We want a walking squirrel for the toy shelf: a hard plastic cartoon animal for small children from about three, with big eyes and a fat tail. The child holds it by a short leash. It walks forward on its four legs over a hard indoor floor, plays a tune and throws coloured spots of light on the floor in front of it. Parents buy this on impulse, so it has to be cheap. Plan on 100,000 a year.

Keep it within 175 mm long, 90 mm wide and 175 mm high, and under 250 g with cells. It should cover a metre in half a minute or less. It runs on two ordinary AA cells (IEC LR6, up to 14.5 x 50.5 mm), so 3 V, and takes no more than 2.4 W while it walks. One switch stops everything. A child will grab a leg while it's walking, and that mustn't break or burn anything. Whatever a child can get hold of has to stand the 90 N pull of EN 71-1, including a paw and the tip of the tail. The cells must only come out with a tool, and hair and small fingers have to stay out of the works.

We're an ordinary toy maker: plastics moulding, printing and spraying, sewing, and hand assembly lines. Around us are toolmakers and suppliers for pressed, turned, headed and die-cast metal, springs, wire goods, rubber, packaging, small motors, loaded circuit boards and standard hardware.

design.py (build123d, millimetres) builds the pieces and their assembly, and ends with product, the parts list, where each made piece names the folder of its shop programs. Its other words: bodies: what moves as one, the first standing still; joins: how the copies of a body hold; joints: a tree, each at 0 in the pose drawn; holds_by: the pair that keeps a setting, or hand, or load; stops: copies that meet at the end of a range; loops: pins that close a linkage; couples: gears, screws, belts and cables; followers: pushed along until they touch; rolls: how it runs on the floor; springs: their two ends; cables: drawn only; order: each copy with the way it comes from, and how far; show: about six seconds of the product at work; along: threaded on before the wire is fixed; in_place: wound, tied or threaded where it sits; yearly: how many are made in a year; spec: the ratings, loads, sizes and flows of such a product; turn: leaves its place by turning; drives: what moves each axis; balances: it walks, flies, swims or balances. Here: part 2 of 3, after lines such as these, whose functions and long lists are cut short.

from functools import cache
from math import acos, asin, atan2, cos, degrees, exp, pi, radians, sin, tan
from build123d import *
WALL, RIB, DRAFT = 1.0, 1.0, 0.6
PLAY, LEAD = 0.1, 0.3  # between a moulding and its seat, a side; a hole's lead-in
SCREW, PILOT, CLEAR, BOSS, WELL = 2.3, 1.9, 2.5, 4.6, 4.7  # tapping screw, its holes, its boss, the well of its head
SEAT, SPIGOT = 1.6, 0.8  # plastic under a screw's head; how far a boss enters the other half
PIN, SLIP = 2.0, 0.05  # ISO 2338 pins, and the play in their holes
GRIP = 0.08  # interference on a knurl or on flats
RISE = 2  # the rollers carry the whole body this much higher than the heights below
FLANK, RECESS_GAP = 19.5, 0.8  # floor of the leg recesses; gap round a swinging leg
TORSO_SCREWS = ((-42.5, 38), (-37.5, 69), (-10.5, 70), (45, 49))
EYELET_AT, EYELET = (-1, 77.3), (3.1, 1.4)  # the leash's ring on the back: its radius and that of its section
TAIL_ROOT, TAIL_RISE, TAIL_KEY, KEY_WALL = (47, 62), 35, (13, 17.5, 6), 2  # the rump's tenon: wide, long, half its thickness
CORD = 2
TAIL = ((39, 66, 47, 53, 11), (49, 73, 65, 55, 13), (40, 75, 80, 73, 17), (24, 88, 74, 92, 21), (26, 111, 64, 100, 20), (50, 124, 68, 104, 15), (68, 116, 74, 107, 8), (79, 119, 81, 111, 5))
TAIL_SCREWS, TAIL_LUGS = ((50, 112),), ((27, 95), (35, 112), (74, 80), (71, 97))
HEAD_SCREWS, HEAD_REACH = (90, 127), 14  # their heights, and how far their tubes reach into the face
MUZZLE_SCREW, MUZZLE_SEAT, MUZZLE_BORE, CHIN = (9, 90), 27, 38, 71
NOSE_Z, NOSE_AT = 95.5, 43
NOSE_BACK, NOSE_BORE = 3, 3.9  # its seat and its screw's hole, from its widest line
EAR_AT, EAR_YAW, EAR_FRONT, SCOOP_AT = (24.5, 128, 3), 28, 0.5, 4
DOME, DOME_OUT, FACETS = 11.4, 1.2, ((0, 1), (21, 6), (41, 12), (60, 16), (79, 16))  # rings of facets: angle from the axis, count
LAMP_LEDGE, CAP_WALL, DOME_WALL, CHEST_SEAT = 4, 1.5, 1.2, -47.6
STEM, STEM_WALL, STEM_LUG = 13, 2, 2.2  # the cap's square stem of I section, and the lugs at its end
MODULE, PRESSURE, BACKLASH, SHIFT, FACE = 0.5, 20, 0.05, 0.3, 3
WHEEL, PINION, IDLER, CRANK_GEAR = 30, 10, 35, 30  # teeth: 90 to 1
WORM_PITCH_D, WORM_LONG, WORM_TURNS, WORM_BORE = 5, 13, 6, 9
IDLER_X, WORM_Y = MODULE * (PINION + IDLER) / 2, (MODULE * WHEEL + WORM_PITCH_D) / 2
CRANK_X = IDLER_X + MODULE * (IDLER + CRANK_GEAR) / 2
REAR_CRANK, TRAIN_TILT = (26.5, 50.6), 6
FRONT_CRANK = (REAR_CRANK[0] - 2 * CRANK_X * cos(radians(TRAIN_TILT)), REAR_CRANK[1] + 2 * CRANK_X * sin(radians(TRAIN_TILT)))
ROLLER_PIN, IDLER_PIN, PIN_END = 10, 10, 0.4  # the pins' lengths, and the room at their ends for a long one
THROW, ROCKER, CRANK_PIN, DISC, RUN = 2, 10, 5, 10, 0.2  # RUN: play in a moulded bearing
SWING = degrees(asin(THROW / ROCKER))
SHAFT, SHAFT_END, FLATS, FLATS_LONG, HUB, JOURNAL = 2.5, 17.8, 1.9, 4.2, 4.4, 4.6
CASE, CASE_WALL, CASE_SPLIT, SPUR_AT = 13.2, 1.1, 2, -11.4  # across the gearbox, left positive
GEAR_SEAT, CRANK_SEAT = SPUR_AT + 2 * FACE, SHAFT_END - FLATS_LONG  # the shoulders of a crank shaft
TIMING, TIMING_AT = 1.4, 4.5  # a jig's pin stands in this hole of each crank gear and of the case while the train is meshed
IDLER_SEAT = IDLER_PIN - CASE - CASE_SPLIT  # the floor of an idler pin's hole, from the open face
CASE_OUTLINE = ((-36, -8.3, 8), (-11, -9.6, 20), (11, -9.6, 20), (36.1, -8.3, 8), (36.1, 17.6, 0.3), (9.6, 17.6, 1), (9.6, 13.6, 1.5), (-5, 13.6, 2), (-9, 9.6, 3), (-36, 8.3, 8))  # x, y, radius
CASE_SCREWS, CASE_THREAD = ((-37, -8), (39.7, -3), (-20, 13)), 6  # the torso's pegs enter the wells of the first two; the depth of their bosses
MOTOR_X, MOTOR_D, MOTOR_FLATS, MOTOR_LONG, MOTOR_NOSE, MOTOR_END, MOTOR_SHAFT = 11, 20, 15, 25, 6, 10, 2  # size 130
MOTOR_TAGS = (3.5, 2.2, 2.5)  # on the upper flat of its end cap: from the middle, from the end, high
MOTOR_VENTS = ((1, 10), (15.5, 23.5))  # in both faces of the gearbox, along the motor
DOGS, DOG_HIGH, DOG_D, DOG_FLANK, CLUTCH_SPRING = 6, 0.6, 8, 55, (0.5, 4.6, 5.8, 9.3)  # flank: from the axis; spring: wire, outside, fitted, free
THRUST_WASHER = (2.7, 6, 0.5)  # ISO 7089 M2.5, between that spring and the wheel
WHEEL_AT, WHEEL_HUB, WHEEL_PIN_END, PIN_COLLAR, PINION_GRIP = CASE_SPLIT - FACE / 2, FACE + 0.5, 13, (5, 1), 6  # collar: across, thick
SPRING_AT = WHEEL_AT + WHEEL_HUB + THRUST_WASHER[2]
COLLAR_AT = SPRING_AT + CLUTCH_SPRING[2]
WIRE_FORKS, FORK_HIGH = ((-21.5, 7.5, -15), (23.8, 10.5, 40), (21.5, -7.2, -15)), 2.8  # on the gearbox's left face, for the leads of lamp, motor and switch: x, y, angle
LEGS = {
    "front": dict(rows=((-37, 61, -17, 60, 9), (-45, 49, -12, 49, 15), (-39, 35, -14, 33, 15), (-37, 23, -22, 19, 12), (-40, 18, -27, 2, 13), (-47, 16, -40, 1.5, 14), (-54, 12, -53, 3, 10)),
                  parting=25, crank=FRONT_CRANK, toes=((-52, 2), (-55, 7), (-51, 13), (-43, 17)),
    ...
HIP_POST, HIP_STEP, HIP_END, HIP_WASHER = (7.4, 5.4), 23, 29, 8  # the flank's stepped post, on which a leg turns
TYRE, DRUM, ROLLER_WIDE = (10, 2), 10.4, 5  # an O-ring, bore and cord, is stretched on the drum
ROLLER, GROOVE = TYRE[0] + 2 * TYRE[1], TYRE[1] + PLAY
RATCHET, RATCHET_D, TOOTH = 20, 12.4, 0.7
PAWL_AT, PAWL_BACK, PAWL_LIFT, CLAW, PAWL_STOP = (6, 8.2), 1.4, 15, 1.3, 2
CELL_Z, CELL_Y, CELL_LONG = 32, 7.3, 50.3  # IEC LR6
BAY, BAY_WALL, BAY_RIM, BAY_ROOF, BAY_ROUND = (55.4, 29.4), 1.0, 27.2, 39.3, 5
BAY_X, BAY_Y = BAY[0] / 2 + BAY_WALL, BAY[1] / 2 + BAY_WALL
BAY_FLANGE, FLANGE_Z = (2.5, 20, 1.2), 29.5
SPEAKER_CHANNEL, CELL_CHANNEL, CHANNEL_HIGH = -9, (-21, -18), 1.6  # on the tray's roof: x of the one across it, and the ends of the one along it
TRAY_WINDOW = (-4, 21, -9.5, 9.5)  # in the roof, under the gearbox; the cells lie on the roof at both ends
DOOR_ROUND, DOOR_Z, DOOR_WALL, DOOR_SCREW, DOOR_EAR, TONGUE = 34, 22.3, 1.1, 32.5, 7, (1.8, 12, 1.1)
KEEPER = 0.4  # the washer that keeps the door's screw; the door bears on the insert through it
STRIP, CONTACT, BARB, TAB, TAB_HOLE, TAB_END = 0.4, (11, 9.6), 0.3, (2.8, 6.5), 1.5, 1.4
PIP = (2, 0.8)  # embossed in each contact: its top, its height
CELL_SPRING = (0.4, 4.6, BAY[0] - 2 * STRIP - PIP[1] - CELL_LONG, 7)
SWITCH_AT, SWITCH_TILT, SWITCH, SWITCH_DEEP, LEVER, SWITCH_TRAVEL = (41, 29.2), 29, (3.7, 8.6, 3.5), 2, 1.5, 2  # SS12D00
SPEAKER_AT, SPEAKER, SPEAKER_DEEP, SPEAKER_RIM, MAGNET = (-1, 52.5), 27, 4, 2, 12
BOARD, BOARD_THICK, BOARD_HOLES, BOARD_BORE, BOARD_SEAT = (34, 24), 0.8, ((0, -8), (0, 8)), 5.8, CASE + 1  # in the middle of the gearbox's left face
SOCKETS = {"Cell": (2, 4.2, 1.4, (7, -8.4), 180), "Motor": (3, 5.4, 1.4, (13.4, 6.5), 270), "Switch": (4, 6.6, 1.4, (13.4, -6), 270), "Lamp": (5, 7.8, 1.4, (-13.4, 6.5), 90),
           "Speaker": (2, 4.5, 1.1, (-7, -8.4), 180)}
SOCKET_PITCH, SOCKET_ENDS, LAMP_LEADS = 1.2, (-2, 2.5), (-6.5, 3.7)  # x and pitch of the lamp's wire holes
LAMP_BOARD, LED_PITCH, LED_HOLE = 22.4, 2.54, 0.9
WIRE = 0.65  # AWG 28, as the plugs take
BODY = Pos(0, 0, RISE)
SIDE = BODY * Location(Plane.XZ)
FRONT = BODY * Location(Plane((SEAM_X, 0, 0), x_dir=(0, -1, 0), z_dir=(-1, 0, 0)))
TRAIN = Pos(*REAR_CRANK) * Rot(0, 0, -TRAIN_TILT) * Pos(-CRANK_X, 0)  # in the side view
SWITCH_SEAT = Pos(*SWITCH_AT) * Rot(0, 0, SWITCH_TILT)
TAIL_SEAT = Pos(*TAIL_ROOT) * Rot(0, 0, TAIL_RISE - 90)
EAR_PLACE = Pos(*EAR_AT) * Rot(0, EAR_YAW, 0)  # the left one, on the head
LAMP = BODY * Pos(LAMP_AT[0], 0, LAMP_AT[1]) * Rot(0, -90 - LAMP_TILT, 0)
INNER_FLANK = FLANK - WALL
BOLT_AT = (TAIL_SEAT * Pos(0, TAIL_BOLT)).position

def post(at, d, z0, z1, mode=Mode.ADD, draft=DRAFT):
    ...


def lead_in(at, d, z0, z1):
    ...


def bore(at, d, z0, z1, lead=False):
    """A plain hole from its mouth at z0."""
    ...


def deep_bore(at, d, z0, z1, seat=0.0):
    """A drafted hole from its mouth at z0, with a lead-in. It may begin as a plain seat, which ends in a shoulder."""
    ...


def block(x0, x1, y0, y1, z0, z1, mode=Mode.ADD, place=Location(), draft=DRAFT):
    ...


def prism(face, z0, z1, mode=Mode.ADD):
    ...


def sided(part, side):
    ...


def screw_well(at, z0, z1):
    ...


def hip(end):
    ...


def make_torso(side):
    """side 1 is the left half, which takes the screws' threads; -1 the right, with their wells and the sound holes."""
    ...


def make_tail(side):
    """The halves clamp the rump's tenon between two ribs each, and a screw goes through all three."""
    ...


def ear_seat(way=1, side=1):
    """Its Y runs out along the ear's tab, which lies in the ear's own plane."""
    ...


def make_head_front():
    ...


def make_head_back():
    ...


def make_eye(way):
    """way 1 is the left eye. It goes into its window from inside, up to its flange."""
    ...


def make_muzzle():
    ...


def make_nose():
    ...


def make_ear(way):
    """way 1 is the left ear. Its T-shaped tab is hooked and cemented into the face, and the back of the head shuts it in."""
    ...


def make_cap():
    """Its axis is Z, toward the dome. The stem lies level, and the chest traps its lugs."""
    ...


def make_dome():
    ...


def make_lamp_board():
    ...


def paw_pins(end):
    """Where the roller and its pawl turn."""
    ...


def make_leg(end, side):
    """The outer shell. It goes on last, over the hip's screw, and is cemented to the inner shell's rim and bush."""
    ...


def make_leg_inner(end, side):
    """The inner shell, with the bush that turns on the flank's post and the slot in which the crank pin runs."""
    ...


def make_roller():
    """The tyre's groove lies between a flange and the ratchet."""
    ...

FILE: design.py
@cache
def make_pawl():
    """Its weight drops the claw into the ratchet, beside the tyre."""
    x, y = 0.4 - PAWL_AT[0], RATCHET_D / 2 - TOOTH + 0.2 - PAWL_AT[1]  # the claw's tip
    with BuildPart() as pawl:
        with BuildSketch(Plane.XY.offset(ROLLER_WIDE / 2)):
            Polygon((x - 0.2, y + 1.9), (0, y + 1.9), (0, PAWL_BACK), (x - 0.2, PAWL_BACK), align=None)
            Circle(PIN / 2 + 1.1)
        extrude(amount=-ROLLER_WIDE, taper=DRAFT)
        with BuildSketch(Plane.XY.offset(ROLLER_WIDE / 2)):
            Polygon((x, y), (x + 1.6, y + 0.6), (x + 3.5, 0), (x, 0), align=None)
        extrude(amount=-CLAW)
        bore((0, 0), PIN + RUN, -ROLLER_WIDE / 2, ROLLER_WIDE / 2, True)
    return pawl.part


# ======== Drive

def teeth(count, shift=0.0, thin=BACKLASH):
    """An involute gear's outline, with a tooth on +X."""
    pitch, involute = MODULE * count / 2, lambda a: tan(a) - a
    base, tip, root = pitch * cos(radians(PRESSURE)), pitch + MODULE * ((1 if count > 12 else 0.85) + shift), pitch - MODULE * (1.25 - shift)
    half = lambda r: (pi / 2 + 2 * shift * tan(radians(PRESSURE)) - thin / MODULE) / count + involute(radians(PRESSURE)) - involute(acos(base / max(r, base)))
    low = max(base, root)
    with BuildSketch() as gear:
        with BuildLine():
            for k in range(count):
                at = lambda r, way, k=k: Vector(r, 0).rotate(Axis.Z, 360 * k / count + way * degrees(half(r)))
                for way in (-1, 1):
                    ThreePointArc(at(low, way), at((low + tip) / 2, way), at(tip, way))
                    if root < base:
                        Line(at(root, way), at(base, way))
                Line(at(tip, -1), at(tip, 1))
                Line(at(root, 1), at(root, -1, k + 1))
        make_face()
    return gear.face()


def dogs(z, grow=0.0):
    """The clutch's ridges, which stand down from z."""
    foot = 0.15 + (DOG_HIGH + 0.1) * tan(radians(DOG_FLANK)) + grow
    with BuildPart() as part:
        with BuildSketch(Plane.YZ.offset(HUB / 2 + 0.1 - 3 * grow)):
            Polygon((-0.15 - grow, z - DOG_HIGH - grow), (0.15 + grow, z - DOG_HIGH - grow), (foot, z + 0.1), (-foot, z + 0.1), align=None)
        one = extrude(amount=(DOG_D - HUB) / 2 - 0.4 + 18 * grow, mode=Mode.PRIVATE)
        with PolarLocations(0, DOGS):
            add(one)
    return part.part


def web(count, hub, base=0.0):
    """Cores a gear out between hub and rim, from both faces."""
    for z0, z1 in ((FACE / 2 - 0.7, 0), (FACE / 2 + 0.7, FACE)):
        with BuildSketch(Plane.XY.offset(base + z0)) as ring:
            Circle(MODULE * count / 2 - 2)
            Circle(hub / 2 + 0.1, mode=Mode.SUBTRACT)
        extrude(ring.sketch, z1 - z0, mode=Mode.SUBTRACT)


@cache
def make_worm():
    """Right-handed, one start. It is pressed on the motor's knurled shaft from z = 0."""
    lead, tip, root = pi * MODULE, WORM_PITCH_D / 2 + MODULE, WORM_PITCH_D / 2 - 1.25 * MODULE
    half = lambda r: lead / 4 + BACKLASH + (r - WORM_PITCH_D / 2) * tan(radians(PRESSURE))
    first = MOTOR_X - 2 - 3 * lead
    groove = Face(Wire.make_polygon([(r, 0, way * half(r)) for r, way in ((root, -1), (tip + 0.1, -1), (tip + 0.1, 1), (root, 1))]))
    turn = Solid.sweep(groove, Wire([Edge.make_helix(lead, lead, root)]), is_frenet=True)
    with BuildPart() as worm:
        Cylinder(tip, WORM_LONG, rotation=(0, 0, 90), align=(Align.CENTER, Align.CENTER, Align.MIN))
        for k in range(WORM_TURNS):
            add(turn.moved(Pos(0, 0, first + k * lead)), mode=Mode.SUBTRACT)
        bore((0, 0), MOTOR_SHAFT - GRIP, 0, WORM_BORE, True)
    return worm.part


@cache
def make_worm_wheel():
    with BuildPart() as wheel:
        prism(teeth(WHEEL), 0, FACE)
        web(WHEEL, DOG_D)
        post((0, 0), HUB, WHEEL_HUB - SLIP, FACE - 0.1)
        add(dogs(0))
        bore((0, 0), SHAFT + RUN, 0, WHEEL_HUB, True)
    return wheel.part


@cache
def make_pinion():
    """Its flange takes the worm wheel's ridges, which ride out against the spring when a leg is forced."""
    top = WHEEL_AT - SPUR_AT
    with BuildPart() as pinion:
        prism(teeth(PINION, SHIFT), -0.2, FACE + 1)
        post((0, 0), MODULE * (PINION + 2.6), FACE + 1, top - 2)
        post((0, 0), DOG_D, top - 2, top)
        add(dogs(top, 0.03), mode=Mode.SUBTRACT)
        post((0, 0), PIN + SLIP, top - PINION_GRIP, -0.2, Mode.SUBTRACT)
        bore((0, 0), PIN - GRIP, top, top - PINION_GRIP)
        post((0, 0), PIN - 0.2, top - 0.2, top, Mode.SUBTRACT, 45)
    return pinion.part


@cache
def make_wheel_pin():
    """Spring, washer and wheel go on against its collar, and the pinion is pressed on its knurl up to the shoulder: the clutch is one unit."""
    (across, thick), end = PIN_COLLAR, WHEEL_PIN_END
    with BuildPart() as pin:
        post((0, 0), PIN, -end, WHEEL_AT, draft=0)
        post((0, 0), SHAFT, WHEEL_AT, end, draft=0)
        chamfer([pin.edges().sort_by(Axis.Z)[k] for k in (0, -1)], 0.2)
        post((0, 0), across, COLLAR_AT, COLLAR_AT + thick, draft=0)
    return pin.part


@cache
def make_idler():
    with BuildPart() as idler:
        prism(teeth(IDLER, -SHIFT), 0, FACE)
        web(IDLER, HUB)
        post((0, 0), HUB, FACE + 1.5, -0.2)
        bore((0, 0), PIN + RUN, -0.2, FACE + 1.5, True)
    return idler.part


def flats(grow=0.0):
    """The section of a crank shaft's ends: three flats, and round toward +Y, so that gear and cranks fit one way only."""
    with BuildSketch() as section:
        Circle(SHAFT / 2 + grow)
        with Locations((0, -FLATS / 2 - grow)):
            Rectangle(FLATS + 2 * grow, SHAFT + 1, align=(Align.CENTER, Align.MIN), mode=Mode.INTERSECT)
    return section.face()


def keyed_bore(deep):
    prism(flats(-GRIP / 2), 0, deep, Mode.SUBTRACT)
    post((0, 0), FLATS - 0.2, 0.5, 0, Mode.SUBTRACT, 45)


@cache
def make_crank_gear():
    """z = 0 is the shaft's shoulder, and its journal runs in the right half of the case. A tooth, the timing hole and the bore's round side are in line."""
    top, end = GEAR_SEAT - SPUR_AT, GEAR_SEAT + CRANK_SEAT - PLAY
    with BuildPart() as gear:
        prism(teeth(CRANK_GEAR, SHIFT).rotate(Axis.Z, 90), top - FACE, top)
        web(CRANK_GEAR, JOURNAL + 1.6, top - FACE)
        post((0, 0), JOURNAL, 0, top - FACE)
        post((0, 0), JOURNAL + 1.6, top + 0.2, top)
        post((0, 0), JOURNAL, top, end, draft=0)
        chamfer(gear.edges().sort_by(Axis.Z)[-1], 0.2)
        keyed_bore(end)
        bore((0, TIMING_AT), TIMING, 0, top)
    return gear.part


@cache
def make_crank_shaft():
    """Its two ends face opposite ways, which sets the cranks half a turn apart; the longer one carries the gear too."""
    with BuildPart() as shaft:
        post((0, 0), SHAFT, GEAR_SEAT, CRANK_SEAT, draft=0)
        prism(flats(), CRANK_SEAT, SHAFT_END)
        prism(flats().rotate(Axis.Z, 180), -SHAFT_END, GEAR_SEAT)
    return shaft.part


@cache
def make_crank():
    """z = 0 is its seat. The pin bears the 380 N that 90 N on a paw give at dead centre."""
    face = FLANK - 0.1 - CRANK_SEAT
    with BuildPart() as crank:
        post((0, 0), DISC - 0.1, face, 0)
        post((0, THROW), CRANK_PIN - 0.05, face + 3.3, face)
        chamfer(crank.faces().sort_by(Axis.Z)[-1].edges(), 0.5)
        fillet(crank.edges().filter_by_position(Axis.Z, face, face).sort_by(SortBy.LENGTH)[0], 0.4)
        post((0, THROW), 1.5, face, face + 3.3, Mode.SUBTRACT)
        with BuildSketch():
            SlotArc(Edge.make_circle(0.31 * DISC, start_angle=170, end_angle=370), 1.5)
        extrude(amount=FLATS_LONG, taper=DRAFT, mode=Mode.SUBTRACT)
        keyed_bore(FLATS_LONG + 0.2)
    return crank.part


def case_outline(grow):
    with BuildSketch() as plan:
        Polygon(*[(x, y) for x, y, _ in CASE_OUTLINE], align=None)
        for x, y, r in CASE_OUTLINE:
            fillet(plan.vertices().sort_by_distance((x, y))[0], r)
        if grow:
            offset(amount=grow)
    return plan.face()


def motor_end_seat(grow=0.0):
    return Solid.make_cylinder(MOTOR_END / 2 + 0.05 + grow, 4, Plane((MOTOR_X + MOTOR_LONG - 1, WORM_Y), x_dir=(0, 0, -1), z_dir=(1, 0, 0)))


def motor_window(mode):
    """The motor's upper flat lies open, which cools it, and its tags stand out here."""
    block(MOTOR_X + 1.5, MOTOR_X + MOTOR_LONG - 0.2, WORM_Y + MOTOR_FLATS / 2 - 0.5, WORM_Y + MOTOR_D, MOTOR_TAGS[0] + 2.5, -1, mode)


@cache
def make_gearbox(side):
    """Built with its open face on XY. side 1 is the left half, which carries the whole train while it is meshed, and outside the sound board. The train is greased."""
    high = CASE - side * CASE_SPLIT
    floor, slope = high - CASE_WALL, high * tan(radians(DRAFT))
    spur, tube = SPUR_AT - CASE_SPLIT, GEAR_SEAT + RUN - CASE_SPLIT  # the spur gears' far face and the ends of the shafts' tubes, from the open face
    with BuildPart() as case:
        extrude(case_outline(CASE_WALL + slope), high, taper=DRAFT)
        for at in CASE_SCREWS:
            post(at, WELL + 2, high, 0)
        extrude(case_outline(slope), floor, taper=DRAFT, mode=Mode.SUBTRACT)
        if side > 0:
            for x in (-CRANK_X, CRANK_X):  # tubes that hold the shafts upright and seat their gears
                post((x, 0), SHAFT + 2.5, tube, floor)
                post((x, 0), SHAFT + RUN, floor - 2, tube, Mode.SUBTRACT)
                bore((x, 0), SHAFT + RUN, floor - 2, high)
                lead_in((x, 0), SHAFT + 2 * RUN, tube, high)
                bore(Vector(x, 0) + Vector(0, -TIMING_AT).rotate(Axis.Z, TRAIN_TILT), TIMING, floor, high)
            block(CRANK_X - HUB, CRANK_X + HUB, WORM_Y - MOTOR_FLATS / 2 - SLIP, WORM_Y, floor, tube, Mode.SUBTRACT)  # a flat under the motor
            for x in (-IDLER_X, IDLER_X):
                post((x, 0), PIN + 2 * RIB, spur + FACE + 1.7, floor)
                bore((x, 0), PIN + SLIP, spur + FACE + 1.7, IDLER_SEAT, True)
                post((x, 0), PIN, IDLER_SEAT + WALL, high, Mode.SUBTRACT)
            thrust = COLLAR_AT + PIN_COLLAR[1] + RUN - CASE_SPLIT
            post((0, 0), PIN_COLLAR[0], thrust, floor)
            bore((0, 0), SHAFT + RUN, thrust, high, True)
            with BuildPart():  # the motor's cradle
                block(MOTOR_X - 1.3, MOTOR_X - 0.25, 3.5, 17.4, -6, floor)
                block(MOTOR_X - 2, MOTOR_X - 0.35, WORM_Y + 3.9, 18.1, 0, floor + 0.1)
                block(MOTOR_X - 3, MOTOR_X + 1, WORM_Y - MOTOR_NOSE / 2 - 0.05, WORM_Y + MOTOR_NOSE / 2 + 0.05, MOTOR_NOSE / 2 + 0.05, -6, Mode.SUBTRACT)
                block(MOTOR_X + 5, MOTOR_X + 11, 1.2, WORM_Y - MOTOR_FLATS / 2 - 0.2, -5, floor)
            for at in CASE_SCREWS:
                post(at, BOSS, PLAY - SPIGOT, 0.1)
                post(at, WELL, CASE_THREAD, high, Mode.SUBTRACT)
                deep_bore(at, PILOT, PLAY - SPIGOT, high)
            for at in BOARD_HOLES:
                post(at, BOSS, BOARD_SEAT - CASE_SPLIT, high)
                post(at, BOSS, BOARD_SEAT - CASE_SPLIT - BOARD_BORE - WALL, floor)
                deep_bore(at, PILOT, BOARD_SEAT - CASE_SPLIT, BOARD_SEAT - CASE_SPLIT - BOARD_BORE)
            for *_, at, _ in SOCKETS.values():  # these back the board where a plug is pressed in
                post(at, PIN + RIB / 2, BOARD_SEAT - CASE_SPLIT, high)
            for x, y, angle in WIRE_FORKS:
                for way in (-1, 1):
                    block(-CASE_WALL, CASE_WALL, way * (WIRE + PLAY), way * (WIRE + PLAY + CASE_WALL), high + FORK_HIGH, high, place=Pos(x, y) * Rot(0, 0, angle))
        else:
            thrust = -spur + 2 * RUN
            for x in (-CRANK_X, CRANK_X):
                post((x, 0), JOURNAL + 2.4, thrust, floor)
                bore((x, 0), JOURNAL + RUN, thrust, high, True)
            for x in (-IDLER_X, IDLER_X):
                post((x, 0), HUB, thrust, floor)
                post((x, 0), HUB, high + PIN_END + CASE_WALL, high)
                bore((x, 0), PIN + SLIP, thrust, high + PIN_END, True)
            post((0, 0), HUB, thrust, floor)
            bore((0, 0), PIN + RUN, thrust, high, True)
            block(MOTOR_X + 11, MOTOR_X + 12, WORM_Y - 0.3, 18, MOTOR_D / 2 + 0.05, floor)  # holds the motor down
            for at in CASE_SCREWS:
                post(at, BOSS + PLAY, SPIGOT, 0, Mode.SUBTRACT)
                screw_well(at, 0, high)
        add(motor_end_seat(), mode=Mode.SUBTRACT)
        motor_window(Mode.SUBTRACT)
        for x0, x1 in MOTOR_VENTS:
            block(MOTOR_X + x0, MOTOR_X + x1, WORM_Y, WORM_Y + 6, floor - PLAY, high, Mode.SUBTRACT)
    return sided(case.part, side)


# ======== Battery bay

@cache
def make_tray():
    lips = STRIP + 1.2  # higher than a contact's pip, so that only a cell's plus cap reaches it
    with BuildPart() as pocket:
        block(-BAY[0] / 2, BAY[0] / 2, -BAY[1] / 2 + 0.1, BAY[1] / 2 - 0.1, BAY_ROOF, BAY_RIM)
        fillet(pocket.faces().sort_by(Axis.Z)[-1].edges().filter_by(Axis.X), BAY_ROUND)
        for way in (-1, 1):  # slots for the contacts, behind lips
            block(way * (BAY[0] / 2 - lips + 0.1), way * BAY_X, -BAY_Y, BAY_Y, BAY_RIM, BAY_ROOF + 1, Mode.SUBTRACT)
            for y, wide in ((0, CONTACT[0] + 2 * CELL_Y),) if way > 0 else ((-CELL_Y, CONTACT[0]), (CELL_Y, CONTACT[0])):
                block(way * (BAY[0] / 2 - STRIP + 0.02), way * BAY[0] / 2, y - wide / 2 - 0.05, y + wide / 2 + 0.05, BAY_RIM + CONTACT[1], BAY_RIM)
                block(way * (BAY[0] / 2 - 2.5), way * (BAY[0] / 2 - 0.2), y - wide / 2 + 1, y + wide / 2 - 1, BAY_RIM + CONTACT[1], BAY_RIM)
    with BuildPart() as tray:
        block(-BAY_X + 0.1, BAY_X - 0.1, -BAY_Y + 0.1, BAY_Y - 0.1, BAY_ROOF + BAY_WALL, BAY_RIM)
        fillet(tray.faces().sort_by(Axis.Z)[-1].edges().filter_by(Axis.X), BAY_ROUND + BAY_WALL)
        block(-BAY_X - BAY_FLANGE[0], BAY_X + BAY_FLANGE[0], -BAY_FLANGE[1] / 2, BAY_FLANGE[1] / 2, FLANGE_Z + BAY_FLANGE[2], FLANGE_Z)
        for way in (-1, 1):  # channels for the leads of the speaker and the cells, under the gearbox
            near, far, top = way * (WIRE + PLAY), way * (WIRE + PLAY + RIB), BAY_ROOF + BAY_WALL
            block(SPEAKER_CHANNEL + near, SPEAKER_CHANNEL + far, -CELL_Y, CELL_Y, top + CHANNEL_HIGH, top)
            block(*CELL_CHANNEL, near - CELL_Y, far - CELL_Y, top + CHANNEL_HIGH, top)
        post((DOOR_SCREW, 0), DOOR_EAR - 0.4, BAY_RIM + 5, BAY_RIM)
        block(BAY_X - 1, DOOR_SCREW, -1, 1, BAY_RIM + 4.5, BAY_RIM)
        add(pocket.part, mode=Mode.SUBTRACT)
        block(*TRAY_WINDOW, BAY_ROOF + 2 * BAY_WALL, BAY_ROOF - 1, Mode.SUBTRACT)
        bore((DOOR_SCREW, 0), 3, BAY_RIM, BAY_RIM + 6)  # heat-set insert M2
        post((DOOR_SCREW, 0), 4.6, BAY_RIM + KEEPER, BAY_RIM, Mode.SUBTRACT)  # room for the screw's keeper
        for y in (-CELL_Y, CELL_Y):
            block(-BAY[0] / 2, lips + 0.3 - BAY[0] / 2, y - TAB[0] / 2 - 0.2, y + TAB[0] / 2 + 0.2, BAY_ROOF + 2 * BAY_WALL, BAY_RIM + CONTACT[1] - 0.5, Mode.SUBTRACT)
    return tray.part


@cache
def make_door():
    axis = Location((0, 0, DOOR_Z + DOOR_ROUND), (0, 90, 0))
    with BuildPart() as dish:
        block(DOOR_WALL - BAY_X, BAY_X - DOOR_WALL, -BAY_Y, BAY_Y, DOOR_Z, BAY_RIM)
        with Locations(axis):
            Cylinder(DOOR_ROUND - DOOR_WALL, 3 * BAY_X, rotation=(0, 0, 180), mode=Mode.INTERSECT)
    with BuildPart() as door:
        block(-BAY_X + 0.05, BAY_X - 0.05, -BAY_Y + 0.05, BAY_Y - 0.05, DOOR_Z - 1, BAY_RIM)
        with Locations(axis):
            Cylinder(DOOR_ROUND, 3 * BAY_X, rotation=(0, 0, 180), mode=Mode.INTERSECT)
        block(-BAY_X - TONGUE[0], -BAY_X + 1, -TONGUE[1] / 2, TONGUE[1] / 2, BAY_RIM - TONGUE[2], BAY_RIM)
        with BuildSketch(Plane.XY.offset(BAY_RIM - SEAT)):
            with Locations((DOOR_SCREW - 2, 0)):
                SlotCenterToCenter(4, DOOR_EAR)
        extrude(amount=SEAT)
        add(dish.part, mode=Mode.SUBTRACT)
        bore((DOOR_SCREW, 0), 2.2, BAY_RIM - SEAT, BAY_RIM)
    return door.part


def contact_corners(bridge):
    """x, y and radius of a contact's outline, about the cell's axis or the middle between both. A barb on each edge bites into the slot."""
    x, y = CONTACT[0] / 2 + CELL_Y * bridge, CONTACT[1] / 2
    right = [(x, -y, 0.5), (x, -1, 0), (x + BARB, -1, 0), (x, 0.5, 0), (x, y, 0.5)] + ([] if bridge else [(TAB[0] / 2, y, 0.3), (TAB[0] / 2, y + TAB[1], 0.8)])
    return right + [(-x, y, r) for x, y, r in right[::-1]]


def contact_hole(bridge):
    """It pilots the strip in the die; a terminal's wire is soldered in it."""
    return 0, 0 if bridge else CONTACT[1] / 2 + TAB[1] - TAB_END


def contact_pips(bridge):
    """One meets a cell's plus cap, the other centres a spring."""
    return [(-CELL_Y, 0), (CELL_Y, 0)] if bridge else [(0, 0)]


@cache
def make_contact(bridge):
    with BuildPart() as contact:
        with BuildSketch() as flat:
            Polygon(*[(x, y) for x, y, _ in contact_corners(bridge)], align=None)
            for x, y, r in contact_corners(bridge):
                if r:
                    fillet(flat.vertices().sort_by_distance((x, y))[0], r)
            with Locations(contact_hole(bridge)):
                Circle(TAB_HOLE / 2, mode=Mode.SUBTRACT)
        extrude(amount=STRIP)
        for at in contact_pips(bridge):
            post(at, PIP[0], STRIP + PIP[1], STRIP, draft=45)
            post(at, PIP[0], PIP[1], 0, Mode.SUBTRACT, 45)
    return contact.part


@cache
def make_spring(wire, outside, fitted, free):
    with BuildPart() as spring:
        post((0, 0), outside, 0, fitted, draft=0)
        bore((0, 0), outside - 2 * wire, 0, fitted)
    return spring.part


@cache
def make_sound_board():
    with BuildPart() as board:
        with BuildSketch():
            Rectangle(*BOARD)
            with Locations(*BOARD_HOLES):
                Circle(CLEAR / 2, mode=Mode.SUBTRACT)
        extrude(amount=BOARD_THICK)
    return board.part


# ======== Bought parts

def turned(*profile):
    with BuildPart() as part:
        with BuildSketch(Plane.XZ):
            Polygon(*profile, align=None)
        revolve(axis=Axis.Z)
    return part.part


@cache
def make_screw(d, long, head, high, point=1.8, washer=0.0):
    """Pan head with a cross recess; it may have a washer head."""
    tip = 0.25 if point > 1 else d / 2 - point
    flange = [(washer / 2, 0), (washer / 2, 0.6), (head / 2, 0.6)] if washer else [(head / 2, 0)]
    with BuildPart() as screw:
        add(turned((0, -long), (tip, -long), (d / 2, point - long), (d / 2, 0), *flange, (head / 2, 0.55 * high), (0.33 * head, high), (0, high)))
        with Locations((0, 0, high)):
            for angle in (0, 90):
                Box(head / 2, 0.5, high, rotation=(0, 0, angle), mode=Mode.SUBTRACT)
    return screw.part


@cache
def make_pin(long):
    r = PIN / 2
    return turned((0, 0), (r - 0.2, 0), (r, 0.2), (r, long - 0.2), (r - 0.2, long), (0, long))


def make_ring(inside, outside, z0, z1):
    return turned((inside / 2, z0), (outside / 2, z0), (outside / 2, z1), (inside / 2, z1))


@cache
def make_tyre():
    with BuildPart() as tyre:
        Torus((TYRE[0] + TYRE[1]) / 2, TYRE[1] / 2)  # drawn unstretched
    return tyre.part


def make_motor():
    with BuildPart() as motor:
        with BuildSketch():
            Circle(MOTOR_D / 2)
            Rectangle(MOTOR_D + 1, MOTOR_FLATS, mode=Mode.INTERSECT)
        extrude(amount=-MOTOR_LONG)
        post((0, 0), MOTOR_NOSE, 0, 1.6, draft=0)
        post((0, 0), MOTOR_END, -MOTOR_LONG, -MOTOR_LONG - 2, draft=0)
        aside, back, high = MOTOR_TAGS
        with Locations([(way * aside, (MOTOR_FLATS + high) / 2, back - MOTOR_LONG) for way in (-1, 1)]):
            Box(1.8, high, 0.3)  # solder tags
        bore((0, 0), MOTOR_SHAFT + 0.06, 1.6, -MOTOR_LONG)
    return motor.part


def make_motor_shaft():
    with BuildPart() as shaft:
        post((0, 0), MOTOR_SHAFT, 0.1 - MOTOR_LONG, 9.5, draft=0)
    return shaft.part


def make_switch():
    """Its lever points to -Y and slides along Z."""
    wide, long, high = SWITCH
    with BuildPart() as case:
        Box(wide, high, long, align=(Align.CENTER, Align.MIN, Align.CENTER))
        Box(LEVER + 0.1, 1.6, LEVER + SWITCH_TRAVEL, align=(Align.CENTER, Align.MIN, Align.CENTER), mode=Mode.SUBTRACT)
        with Locations(*[(0, high + 1.5, z) for z in (-2.5, 0, 2.5)]):
            Box(0.4, 3, 0.6)
    return case.part


def make_switch_lever():
    with BuildPart() as lever:
        with Locations((0, 1.55)):
            Box(LEVER, 5.5, LEVER, align=(Align.CENTER, Align.MAX, Align.CENTER))
    return lever.part


def plug_body(kind, top, grow, mode):
    """A plug's outline is narrow toward +Y, where its leads leave."""
    (_, wide, *_), (front, back) = SOCKETS[kind], SOCKET_ENDS
    block(-wide / 2 + 0.5 - grow, wide / 2 - 0.5 + grow, front + 0.8 - grow, back - 0.8 + grow, 0.2, top, mode, draft=0)
    block(-wide / 2 + 0.9, wide / 2 - 0.9, 0, back, 0.2, top, mode, draft=0)


def make_socket(kind):
    _, wide, high, *_ = SOCKETS[kind]
    with BuildPart() as socket:
        block(-wide / 2, wide / 2, *SOCKET_ENDS, 0, high, draft=0)
        plug_body(kind, high, 0, Mode.SUBTRACT)
    return socket.part


def make_plug(kind):
    with BuildPart() as plug:
        plug_body(kind, SOCKETS[kind][2] + 0.15, GRIP / 2, Mode.ADD)
    return plug.part


def make_knot():
    with BuildPart() as knot:
        Torus(EYELET[1] + CORD / 2 + PLAY, CORD / 2)
    return knot.part


def make_speaker():
    """The cone faces +Z."""
    r, deep = SPEAKER / 2, SPEAKER_DEEP
    return turned((0, -deep), (MAGNET / 2, -deep), (MAGNET / 2, -SPEAKER_RIM - 0.5), (r - 2, -SPEAKER_RIM), (r, -SPEAKER_RIM), (r, 0), (r - 1.2, 0), (r - 1.2, -0.5), (4, -1.6), (0, -1))


def make_cell():
    return turned((0, 0), (6.75, 0), (7.15, 0.5), (7.15, 48.6), (6.75, 49.1), (2.55, 49.1), (2.55, CELL_LONG), (0, CELL_LONG))


def make_led():
    with BuildPart() as led:
        post((0, 0), 5.8, 0, 1, draft=0)
        post((0, 0), 5, 1, 8.6, draft=0)
        fillet(led.faces().sort_by(Axis.Z)[-1].edges(), 2.45)
        with Locations((-LED_PITCH / 2, 0, -1), (LED_PITCH / 2, 0, -1)):
            Box(0.5, 0.5, 2)
    return led.part


# ======== The toy

GEARS = SIDE * TRAIN
MOTOR = GEARS * Pos(MOTOR_X, WORM_Y, CASE_SPLIT) * Rot(0, -90, 0)
SOUND_BOARD = GEARS * Pos(0, 0, BOARD_SEAT)
SLIDE_SWITCH = SIDE * SWITCH_SEAT * Pos(0, SWITCH_DEEP)
PLUGS = {kind: SOUND_BOARD * Pos(*at, BOARD_THICK) * Rot(0, 0, turn) for kind, (*_, at, turn) in SOCKETS.items()}
KNOT = BODY * Pos(EYELET_AT[0], 0, EYELET_AT[1]) * Rot(0, -20, 0) * Pos(EYELET[0], 0, 0)
TURNED_OVER, ALONG_X = Rot(180, 0, 0), Rot(0, 90, 0)
FOUR = [(end, side) for end in LEGS for side in (1, -1)]
NAMES = [f"{end} {'left' if side > 0 else 'right'}" for end, side in FOUR]
CELL_END = BAY[0] / 2 - STRIP - PIP[1] - CELL_LONG  # a cell's minus end, from the bay's middle


def leg_place(end, side):
    return SIDE * Pos(*hip(end), side * LEGS[end]["parting"])


def outward(side):
    return Location() if side > 0 else TURNED_OVER


if __name__ == "__main__":
    short_screw, screw, long_screw, root_screw = (make_screw(SCREW, long, 4.4, 1.9) for long in (6, 8, 10, 20))
    assembly = Compound(children=[
        SIDE * make_torso(1),  # Torso left-1

        SIDE * make_torso(-1),  # Torso right-1
        SIDE * make_tail(1),  # Tail left-1
        SIDE * make_tail(-1),  # Tail right-1
        FRONT * make_head_front(),  # Face-1
        FRONT * make_head_back(),  # Head back-1
        FRONT * make_muzzle(),  # Muzzle-1
        FRONT * Pos(0, NOSE_Z, NOSE_AT) * make_nose(),  # Nose-1
        FRONT * make_eye(1),  # Eye left-1
        FRONT * make_eye(-1),  # Eye right-1
        FRONT * EAR_PLACE * make_ear(1),  # Ear left-1
        FRONT * Pos(-EAR_AT[0], *EAR_AT[1:]) * Rot(0, -EAR_YAW, 0) * make_ear(-1),  # Ear right-1
        LAMP * make_cap(),  # Acorn cap-1
        LAMP * Pos(0, 0, DOME_OUT) * make_dome(),  # Dome-1
        LAMP * Pos(0, 0, -LAMP_LEDGE) * make_lamp_board(),  # Lamp board-1
        LAMP * Pos(0, 0, BOARD_THICK - LAMP_LEDGE) * make_led(),  # LED-1
        leg_place("front", 1) * make_leg("front", 1),  # Front left leg-1
        leg_place("front", -1) * make_leg("front", -1),  # Front right leg-1
        leg_place("rear", 1) * make_leg("rear", 1),  # Rear left leg-1
        leg_place("rear", -1) * make_leg("rear", -1),  # Rear right leg-1
        leg_place("front", 1) * make_leg_inner("front", 1),  # Front left inner leg-1
        leg_place("front", -1) * make_leg_inner("front", -1),  # Front right inner leg-1
        leg_place("rear", 1) * make_leg_inner("rear", 1),  # Rear left inner leg-1
        leg_place("rear", -1) * make_leg_inner("rear", -1),  # Rear right inner leg-1
        *[leg_place(end, side) * Pos(*paw_pins(end)[0]) * make_roller() for end, side in FOUR],  # Roller
        *[leg_place(end, side) * Pos(*paw_pins(end)[0]) * make_tyre() for end, side in FOUR],  # Tyre
        *[leg_place(end, side) * Pos(*paw_pins(end)[1]) * make_pawl() for end, side in FOUR],  # Pawl
        *[leg_place(end, side) * Pos(*at, -ROLLER_PIN / 2) * make_pin(ROLLER_PIN) for end, side in FOUR for at in paw_pins(end)],  # Paw pin
        *[SIDE * Pos(*hip(end), side * HIP_END) * outward(side) * make_screw(SCREW, 8, 4.4, 1.9, washer=HIP_WASHER) for end, side in FOUR],  # Hip screw
        GEARS * Pos(0, 0, CASE_SPLIT) * make_gearbox(1),  # Gearbox left-1
        GEARS * Pos(0, 0, CASE_SPLIT) * make_gearbox(-1),  # Gearbox right-1
        MOTOR * make_motor(),  # Motor-1
        MOTOR * make_motor_shaft(),  # Motor shaft-1
        MOTOR * Pos(0, 0, 2) * Rot(0, 0, -90) * make_worm(),  # Worm-1
        GEARS * Pos(0, 0, WHEEL_AT) * Rot(0, 0, 90) * make_worm_wheel(),  # Worm wheel-1
        GEARS * Pos(0, 0, SPUR_AT) * Rot(0, 0, 90) * make_pinion(),  # Clutch pinion-1
        GEARS * Pos(0, 0, SPRING_AT) * make_spring(*CLUTCH_SPRING),  # Clutch spring-1
        GEARS * Pos(0, 0, WHEEL_AT + WHEEL_HUB) * make_ring(*THRUST_WASHER[:2], 0, THRUST_WASHER[2]),  # Thrust washer-1
        GEARS * make_wheel_pin(),  # Wheel pin-1
        *[GEARS * Pos(x, 0, -CASE) * make_pin(IDLER_PIN) for x in (-IDLER_X, IDLER_X)],  # Idler pin
        *[GEARS * Rot(0, 0, turn) * Pos(-IDLER_X, 0, SPUR_AT) * make_idler() for turn in (0, 180)],  # Idler
        *[SIDE * Pos(*at, GEAR_SEAT) * TURNED_OVER * make_crank_gear() for at in (FRONT_CRANK, REAR_CRANK)],  # Crank gear
        *[SIDE * Pos(*at) * make_crank_shaft() for at in (FRONT_CRANK, REAR_CRANK)],  # Crank shaft
        *[SIDE * Pos(*LEGS[end]["crank"]) * outward(side) * Pos(0, 0, CRANK_SEAT) * make_crank() for end, side in FOUR],  # Crank
        BODY * make_tray(),  # Battery tray-1
        BODY * make_door(),  # Battery door-1
        *[BODY * Pos(-BAY[0] / 2, y, CELL_Z) * Location(Plane.YZ) * make_contact(False) for y in (-CELL_Y, CELL_Y)],  # Terminal
        BODY * Rot(0, 0, 180) * Pos(-BAY[0] / 2, 0, CELL_Z) * Location(Plane.YZ) * make_contact(True),  # Bridge contact-1
        *[BODY * Rot(0, 0, turn) * Pos(-CELL_END, -CELL_Y, CELL_Z) * ALONG_X * make_spring(*CELL_SPRING) for turn in (0, 180)],  # Cell spring
        *[BODY * Rot(0, 0, turn) * Pos(CELL_END, CELL_Y, CELL_Z) * ALONG_X * make_cell() for turn in (180, 0)],  # Cell
        BODY * Pos(DOOR_SCREW, 0, BAY_RIM + KEEPER + 3) * make_ring(2, 3, -3, 0),  # Door nut-1
        BODY * Pos(DOOR_SCREW, 0, BAY_RIM - SEAT) * TURNED_OVER * make_screw(2, 6, 4, 1.6, 0.24),  # Door screw-1
        BODY * Pos(DOOR_SCREW, 0, BAY_RIM) * make_ring(2, 4, 0, KEEPER),  # Screw keeper-1
        SLIDE_SWITCH * make_switch(),  # Switch-1
        SLIDE_SWITCH * Pos(0, 0, SWITCH_TRAVEL / 2) * make_switch_lever(),  # Switch lever-1
        SIDE * Pos(*SPEAKER_AT, 0.2 - INNER_FLANK) * TURNED_OVER * make_speaker(),  # Speaker-1
        SOUND_BOARD * make_sound_board(),  # Sound board-1
        *[SOUND_BOARD * Pos(*at, BOARD_THICK) * short_screw for at in BOARD_HOLES],  # Board screw
        PLUGS["Cell"] * make_socket("Cell"),  # Cell socket-1
        PLUGS["Cell"] * make_plug("Cell"),  # Cell plug-1
        PLUGS["Motor"] * make_socket("Motor"),  # Motor socket-1
        PLUGS["Motor"] * make_plug("Motor"),  # Motor plug-1
        PLUGS["Switch"] * make_socket("Switch"),  # Switch socket-1
        PLUGS["Switch"] * make_plug("Switch"),  # Switch plug-1
        PLUGS["Lamp"] * make_socket("Lamp"),  # Lamp socket-1
        PLUGS["Lamp"] * make_plug("Lamp"),  # Lamp plug-1
        PLUGS["Speaker"] * make_socket("Speaker"),  # Speaker socket-1
        PLUGS["Speaker"] * make_plug("Speaker"),  # Speaker plug-1
        KNOT * make_knot(),  # Leash knot-1
        FRONT * Pos(0, NOSE_Z, NOSE_AT - NOSE_BACK - SEAT) * TURNED_OVER * screw,  # Nose screw-1
        *[GEARS * Pos(*at, CASE_SPLIT - SPIGOT - SEAT) * TURNED_OVER * screw for at in CASE_SCREWS],  # Gearbox screw
        *[SIDE * Pos(*at, -SPIGOT - SEAT) * TURNED_OVER * screw for at in TORSO_SCREWS],  # Torso screw
        *[SIDE * Pos(*at, -SPIGOT - SEAT) * TURNED_OVER * screw for at in TAIL_SCREWS],  # Tail screw
        SIDE * Pos(BOLT_AT.X, BOLT_AT.Y, -TAIL_KEY[2] - PLAY - SPIGOT - SEAT) * TURNED_OVER * root_screw,  # Tail root screw-1
        *[FRONT * Pos(0, z, HEAD_REACH - SPIGOT - SEAT) * TURNED_OVER * screw for z in HEAD_SCREWS],  # Head screw
        *[FRONT * Pos(way * MUZZLE_SCREW[0], MUZZLE_SCREW[1], MUZZLE_SEAT) * TURNED_OVER * long_screw for way in (1, -1)],  # Muzzle screw
    ])


# ======== What it is made of, and how it moves

ORANGE, CREAM, PINK = "#eb9a3a plastic", "#f8e6bb plastic", "#f4718a"
LEFT, RIGHT, AHEAD, BEHIND, UP, DOWN = (0, -1, 0), (0, 1, 0), (-1, 0, 0), (1, 0, 0), (0, 0, 1), (0, 0, -1)


def point_on(place, *point):
    return tuple((place * Pos(*point)).position)


def heading(place, *way):
    return tuple(Vector(point_on(place, *way)) - place.position)


def copies(name, count):
    return [f"{name}-{k + 1}" for k in range(count)]


def made(material, finish, *names):
    return {name: {"folder": name.lower().replace(" ", "_"), "material": material, "finish": finish} for name in names}


def put(names, way=None, travel=40):
    return {"put": names if isinstance(names, list) else [names], **({"from": way, "travel": travel} if way else {})}


def hinge(name, on, place, axis=RIGHT, **more):
    return {"name": name, "type": "hinge", "on": on, "moves": name, "at": point_on(place, 0, 0, 0), "axis": axis, **more}


def wire(colour, *points, d=WIRE):
    line = Edge.make_spline([Vector(p) for p in points])
    return {"d": d, "finish": f"{colour} plastic", "through": [["frame", p, tuple(line.tangent_at(Vector(p)))] for p in points]}


def plug_end(kind, way):
    """The two points at which a wire leaves its plug, from the first way or the last."""
    ways, _, high, *_ = SOCKETS[kind]
    return [point_on(PLUGS[kind], way * (ways - 1) * SOCKET_PITCH / 2, SOCKET_ENDS[1] + out, high / 2 + 0.15) for out in (0, 1.2)]


def along(place, points, *shift):
    return [point_on(place * Pos(*shift), *p) for p in points]


def through_fork(k, way):
    """The two points at which a wire enters and leaves a fork, on its way from the board."""
    x, y, angle = WIRE_FORKS[k]
    return [point_on(GEARS * Pos(x, y) * Rot(0, 0, angle), out * CASE_WALL * x / abs(x), way * WIRE / 2, CASE + 2 * FORK_HIGH / 3) for out in (-1, 1)]


def shells(k):
    return f"{NAMES[k].capitalize()} leg-1", f"{NAMES[k].capitalize()} inner leg-1"


def leg_steps(k):
    """A leg is built up on the shut torso, with the crank pin in sight through its slot. The pawl's claw lies left of the tyre, so in a right leg the pawl goes in first."""
    side = FOUR[k][1]
    pieces = [shells(k)[1], f"Hip screw-{k + 1}", [f"Paw pin-{2 * k + 1}", f"Paw pin-{2 * k + 2}"], *[f"@{NAMES[k]} roller", f"Pawl-{k + 1}"][::side], shells(k)[0]]
    return [put(piece, LEFT if side > 0 else RIGHT, 25) for piece in pieces]


# Ways of the wires and the leash
TABS = [point_on(BODY, STRIP - BAY[0] / 2, y, CELL_Z + contact_hole(False)[1]) for y in (-CELL_Y, CELL_Y)]
SWITCH_PINS = [point_on(SLIDE_SWITCH, 0, SWITCH[2] + 3, z) for z in (0, -2.5)]
TAGS = [point_on(MOTOR, way * MOTOR_TAGS[0], MOTOR_FLATS / 2 + MOTOR_TAGS[2], MOTOR_TAGS[1] - MOTOR_LONG) for way in (1, -1)]
PLUS_WAY = ((-24, -7.7, 41.4), (-21, -7.6, 41), (-18, -7.6, 41), (-15, -11, 40.8), (-12.5, -15.3, 38), (-7, -16.3, 35.8), (0.5, -16.4, 36), (4.4, -16.3, 38))
MINUS_WAY = ((-25, 4, 41.6), (-24.5, -3, 41.2), (-21, -7, 41), (-17.5, -7, 41), (-14, -10.6, 40.9), (-11.5, -15, 38.7), (-6.5, -16.2, 36.8), (0, -16.2, 37), (3.3, -16.2, 38.6))
SPEAKER_WAY = tuple((SPEAKER_CHANNEL, y, z) for y, z in ((15.6, 47), (14.6, 43), (11.5, 41.2), (7, 41), (-7, 41), (-10.5, 40.7), (-13.3, 40), (-15.1, 40.8)))
SWITCH_WAY = ((27, -8.2, 14.4), (33.5, -9.5, 13.2), (36.5, -10, 8))  # on the gearbox, as the next two
MOTOR_WAY = ((28, 14.5, 14.6), (31, 18.6, 14.2), (32.5, 21, 10.5))
LAMP_WAY = ((-29, 8.4, 14.4), (-37.5, 6, 13), (-41.5, 1.5, 8.5), (-43.5, -2.5, 4.5))
LAMP_INLET = ((-7.9, -STEM / 4, -12.5), (-7.7, -2.8, -9))  # through the acorn cap
LEASH = ((7, 8, 79.2), (13, 16, 77.6), (24, 19.5, 76.2), (35, 16, 75.5), (41, 9, 74.8), (43.8, 0, 74.2), (45, -7, 72), (47, -11.3, 67.5), (50.5, -13.7, 61.5), (58, -18, 54), (69, -19, 41), (81, -22, 21), (87, -27, 6), (85, -33, 1.5),
         (79, -39, 1), (58, -58, 1), (33, -71, 1), (9, -75, 1), (-9, -72, 1), (-19, -65, 1), (-22, -56, 1), (-18, -48, 1), (-9, -44, 1), (10, -46, 1), (30, -52, 1), (48, -52, 1), (64, -44, 1), (73, -34, 1), (75, -19, 1), (70, -4, 1), (63, 5, 1))

STEPS, STRIDE = 7, 4 * (hip("front")[1] + RISE - ROLLER / 2) * THROW / ROCKER
EARS = {"Ear left-1": 1, "Ear right-1": -1}
TOY_PULL = 90  # newtons: the tension test for toys, EN 71-1
PULLS = (("Face-1", UP), ("Ear left-1", heading(FRONT * ear_seat(), 0, 1, 0)), ("Nose-1", AHEAD), ("Dome-1", AHEAD), ("Dome-1", LEFT), ("Tail left-1", heading(SIDE * TAIL_SEAT, 0, 1, 0)),
         ("Front left leg-1", LEFT), ("Rear left leg-1", DOWN), ("Battery door-1", DOWN))
LEVERS = (("Front left leg-1", AHEAD, point_on(leg_place("front", 1), *paw_pins("front")[0], 0)), ("Tail left-1", heading(SIDE * TAIL_SEAT, 1, 0, 0), point_on(SIDE, *TAIL[-2][:2], 0)))
MOTOR_NAME, SWITCH_NAME = "DC motor FA-130 with knurled shaft, 3 V 1 W", "slide switch SS12D00, 0.5 A at 50 V"
product = {
    "name": "Walking light-up squirrel",
    "yearly": 100000,
    "pieces": {
        **made("ABS", ORANGE, "Torso left", "Torso right", "Tail left", "Tail right", "Face", "Head back", "Ear left", "Ear right", "Acorn cap", "Battery tray", "Battery door",
               *(f"{name.capitalize()} {kind}" for name in NAMES for kind in ("leg", "inner leg"))),
        **made("ABS", CREAM, "Muzzle"),
        **made("ABS", "black plastic", "Nose"),
        **made("ABS", "white plastic", "Eye left", "Eye right", "Gearbox left", "Gearbox right"),
        **made("PC", "clear", "Dome"),
        **made("acetal (POM)", "white plastic", "Worm", "Clutch pinion", "Crank gear", "Crank"),
        **made("acetal (POM)", "grey plastic", "Roller"),
        **made("PA6", "#eee8d5 plastic", "Worm wheel", "Idler", "Pawl"),
        **made("bolt steel 23MnB4", "nickel", "Crank shaft", "Wheel pin"),
        **made("steel DC01", "nickel", "Terminal", "Bridge contact"),
        **made("spring steel", "nickel", "Cell spring", "Clutch spring"),
        **made("FR4", "green", "Sound board"),
        **made("FR4", "white", "Lamp board"),
        **{name: {"bought": "TAPPING 2.3x8"} for name in ("Gearbox screw", "Torso screw", "Tail screw", "Head screw", "Nose screw")},
        "Board screw": {"bought": "TAPPING 2.3x6"},
        "Muzzle screw": {"bought": "TAPPING 2.3x10"},
        "Tail root screw": {"bought": "TAPPING 2.3x20"},
        "Thrust washer": {"bought": "ISO7089 M2.5"},
        "Tyre": {"bought": f"ORING {TYRE[0]}x{TYRE[1]}", "finish": "grey rubber"},
        "Hip screw": {"bought": "washer-head tapping screw PWA 2.3 x 8", "finish": "zinc steel", "material": "steel", "grams": 0.5, "threads": [{"male": True, "d": SCREW, "pitch": -1, "from": [0, 0, 0], "to": [0, 0, -8]}]},
        "Door screw": {"bought": "ISO7045 M2x6"},
        "Door nut": {"bought": "INSERT M2x3"},
        "Screw keeper": {"bought": "nylon retaining washer M2", "finish": "white plastic", "material": "PA6", "grams": 0.01},
        "Paw pin": {"bought": f"ISO2338 2x{ROLLER_PIN}"},
        "Idler pin": {"bought": f"ISO2338 2x{IDLER_PIN}"},
        "Motor": {"bought": MOTOR_NAME, "finish": "zinc steel", "material": "steel", "grams": 16},
        "Motor shaft": {"bought": MOTOR_NAME, "finish": "steel", "material": "steel", "grams": 0.9},
        "Switch": {"bought": SWITCH_NAME, "finish": "zinc steel", "material": "steel", "grams": 0.3},
        "Switch lever": {"bought": SWITCH_NAME, "finish": "black plastic", "material": "PA6", "grams": 0.05},
        "Speaker": {"bought": "speaker 27 x 4 mm, 8 ohm 0.5 W", "finish": "dark grey plastic", "material": "steel", "grams": 4},
        "LED": {"bought": "self-cycling colour LED 5 mm, 3 V 20 mA", "finish": "clear", "material": "epoxy", "grams": 0.3},
        **{f"{kind} {half}": {"bought": f"Molex Pico-EZmate {'Slim ' * (kind == 'Speaker')}{half}, {ways} ways, {3 if kind == 'Cell' else 2} A", "finish": f"{colour} plastic", "material": "PA6", "grams": 0.015 * ways}
           for kind, (ways, *_) in SOCKETS.items() for half, colour in (("socket", "black"), ("plug", "#eee8d5"))},
        "Leash knot": {"bought": "polyester cord 2 mm", "finish": f"{PINK} plastic", "material": "PET", "grams": 0.03},
        "Cell": {"bought": "CELL AA", "grams": 23},
    },
    "bodies": {
        "frame": ["Torso left-1"],
        "motor": ["Motor shaft-1", "Worm-1"],
        "worm wheel": ["Worm wheel-1", "Clutch pinion-1", "Wheel pin-1", "Thrust washer-1"],  # the wheel slips against the pinion at the peak torque
        **{f"{end} idler": [f"Idler-{k + 1}"] for k, end in enumerate(LEGS)},
        **{f"{end} crank": [f"Crank shaft-{k + 1}", f"Crank gear-{k + 1}", f"Crank-{2 * k + 1}", f"Crank-{2 * k + 2}"] for k, end in enumerate(LEGS)},
        **{f"{name} leg": [*shells(k), f"Paw pin-{2 * k + 1}", f"Paw pin-{2 * k + 2}"] for k, name in enumerate(NAMES)},
        **{f"{name} roller": [f"Roller-{k + 1}", f"Tyre-{k + 1}"] for k, name in enumerate(NAMES)},
        **{f"{name} pawl": [f"Pawl-{k + 1}"] for k, name in enumerate(NAMES)},
        "switch": ["Switch lever-1"],
    },
    "joins": [
        ["Worm-1", "Motor shaft-1", "press"],
        ["Clutch pinion-1", "Wheel pin-1", "press"],
        *([f"Crank gear-{k}", f"Crank shaft-{k}", "press"] for k in (1, 2)),
        *([f"Crank-{k + 1}", f"Crank shaft-{k // 2 + 1}", "press"] for k in range(4)),
        *([f"Tyre-{k + 1}", f"Roller-{k + 1}", "press"] for k in range(4)),
        *([*shells(k), "glue"] for k in range(4)),
        *([f"Eye {side}-1", "Face-1", "glue"] for side in ("left", "right")),
        *([f"Ear {side}-1", "Face-1", "glue"] for side in ("left", "right")),
        ["Dome-1", "Acorn cap-1", "glue"],
        ["LED-1", "Lamp board-1", "solder"],
        *([f"{kind} socket-1", "Sound board-1", "solder"] for kind in SOCKETS),
        *([f"{kind} plug-1", f"{kind} socket-1", "press"] for kind in SOCKETS),  # the connectors' own friction lock
        ["Speaker-1", "Torso right-1", "glue"],
        *([contact, "Battery tray-1", "press"] for contact in ("Terminal-1", "Terminal-2", "Bridge contact-1")),
        ["Cell spring-1", "Bridge contact-1", "solder"], ["Cell spring-2", "Terminal-2", "solder"],
        ["Door nut-1", "Battery tray-1", "press"],  # a knurled insert, melted in
        ["Screw keeper-1", "Door screw-1", "press"],
    ],
    "joints": [
        *(hinge(f"{end} crank", "frame", SIDE * Pos(*LEGS[end]["crank"])) for end in LEGS),
        *(hinge(f"{end} idler", "frame", GEARS * Pos(x, 0)) for end, x in zip(LEGS, (-IDLER_X, IDLER_X))),
        hinge("worm wheel", "frame", GEARS),
        hinge("motor", "frame", MOTOR, heading(MOTOR, 0, 0, 1)),
        *(hinge(f"{name} leg", "frame", leg_place(*leg), range=[-SWING, SWING]) for name, leg in zip(NAMES, FOUR)),
        *(hinge(f"{name} roller", f"{name} leg", leg_place(*leg) * Pos(*paw_pins(leg[0])[0]), LEFT) for name, leg in zip(NAMES, FOUR)),
        *(hinge(f"{name} pawl", f"{name} leg", leg_place(*leg) * Pos(*paw_pins(leg[0])[1]), range=[-2, PAWL_LIFT]) for name, leg in zip(NAMES, FOUR)),
        {"name": "switch", "type": "slide", "on": "frame", "moves": "switch", "at": point_on(SLIDE_SWITCH, 0, 0, 0), "axis": RIGHT, "range": [0, SWITCH_TRAVEL], "holds_by": ["Switch lever-1", "Switch-1"]},
    ],
    "stops": [
        *({"joint": "switch", "at": end, "between": ["Switch lever-1", "Switch-1"]} for end in (0, SWITCH_TRAVEL)),
        *({"joint": f"{name} pawl", "at": PAWL_LIFT, "between": [f"Pawl-{k + 1}", shells(k)[0]]} for k, name in enumerate(NAMES)),
    ],
    "couples": [
        {"follows": "front idler", "drive": "front crank", "ratio": -CRANK_GEAR / IDLER, "between": ["Idler-1", "Crank gear-1"]},
        {"follows": "worm wheel", "drive": "front idler", "ratio": -IDLER / PINION, "between": ["Clutch pinion-1", "Idler-1"]},
        {"follows": "rear idler", "drive": "worm wheel", "ratio": -PINION / IDLER, "between": ["Idler-2", "Clutch pinion-1"]},
        {"follows": "rear crank", "drive": "rear idler", "ratio": -IDLER / CRANK_GEAR, "between": ["Crank gear-2", "Idler-2"]},
        {"follows": "motor", "drive": "worm wheel", "ratio": WHEEL, "between": ["Worm-1", "Worm wheel-1"]},
    ],
    "loops": [{"type": "slot", "between": [f"{name} leg", f"{end} crank"], "at": point_on(SIDE * Pos(*LEGS[end]["crank"]), 0, THROW * side, side * (FLANK + 2)), "axis": RIGHT, "along": UP}
              for name, (end, side) in zip(NAMES, FOUR)],
    "followers": [{"joint": f"{name} pawl", "between": [f"Pawl-{k + 1}", f"Roller-{k + 1}"], "toward": -1} for k, name in enumerate(NAMES)],
    "springs": [{"copy": "Clutch spring-1", "from": ["worm wheel", point_on(GEARS, 0, 0, COLLAR_AT)], "to": ["worm wheel", point_on(GEARS, 0, 0, SPRING_AT)]}],
    # For both crank shafts together: 0.83 mN m at 7700 rpm, through 90 to 1, greased, at an efficiency of 0.4; the clutch slips at the peak
    "drives": [{"joint": "front crank", "by": ["Motor-1", "Motor shaft-1"], "rated": 0.03, "peak": 0.06, "speed": 510}],
    "rolls": {"along": AHEAD, "wheels": [[f"{name} roller", f"Tyre-{k + 1}"] for k, name in enumerate(NAMES)]},  # each roller turns only while its paw swings forward, and the body waddles 3 degrees each way
    "balances": True,
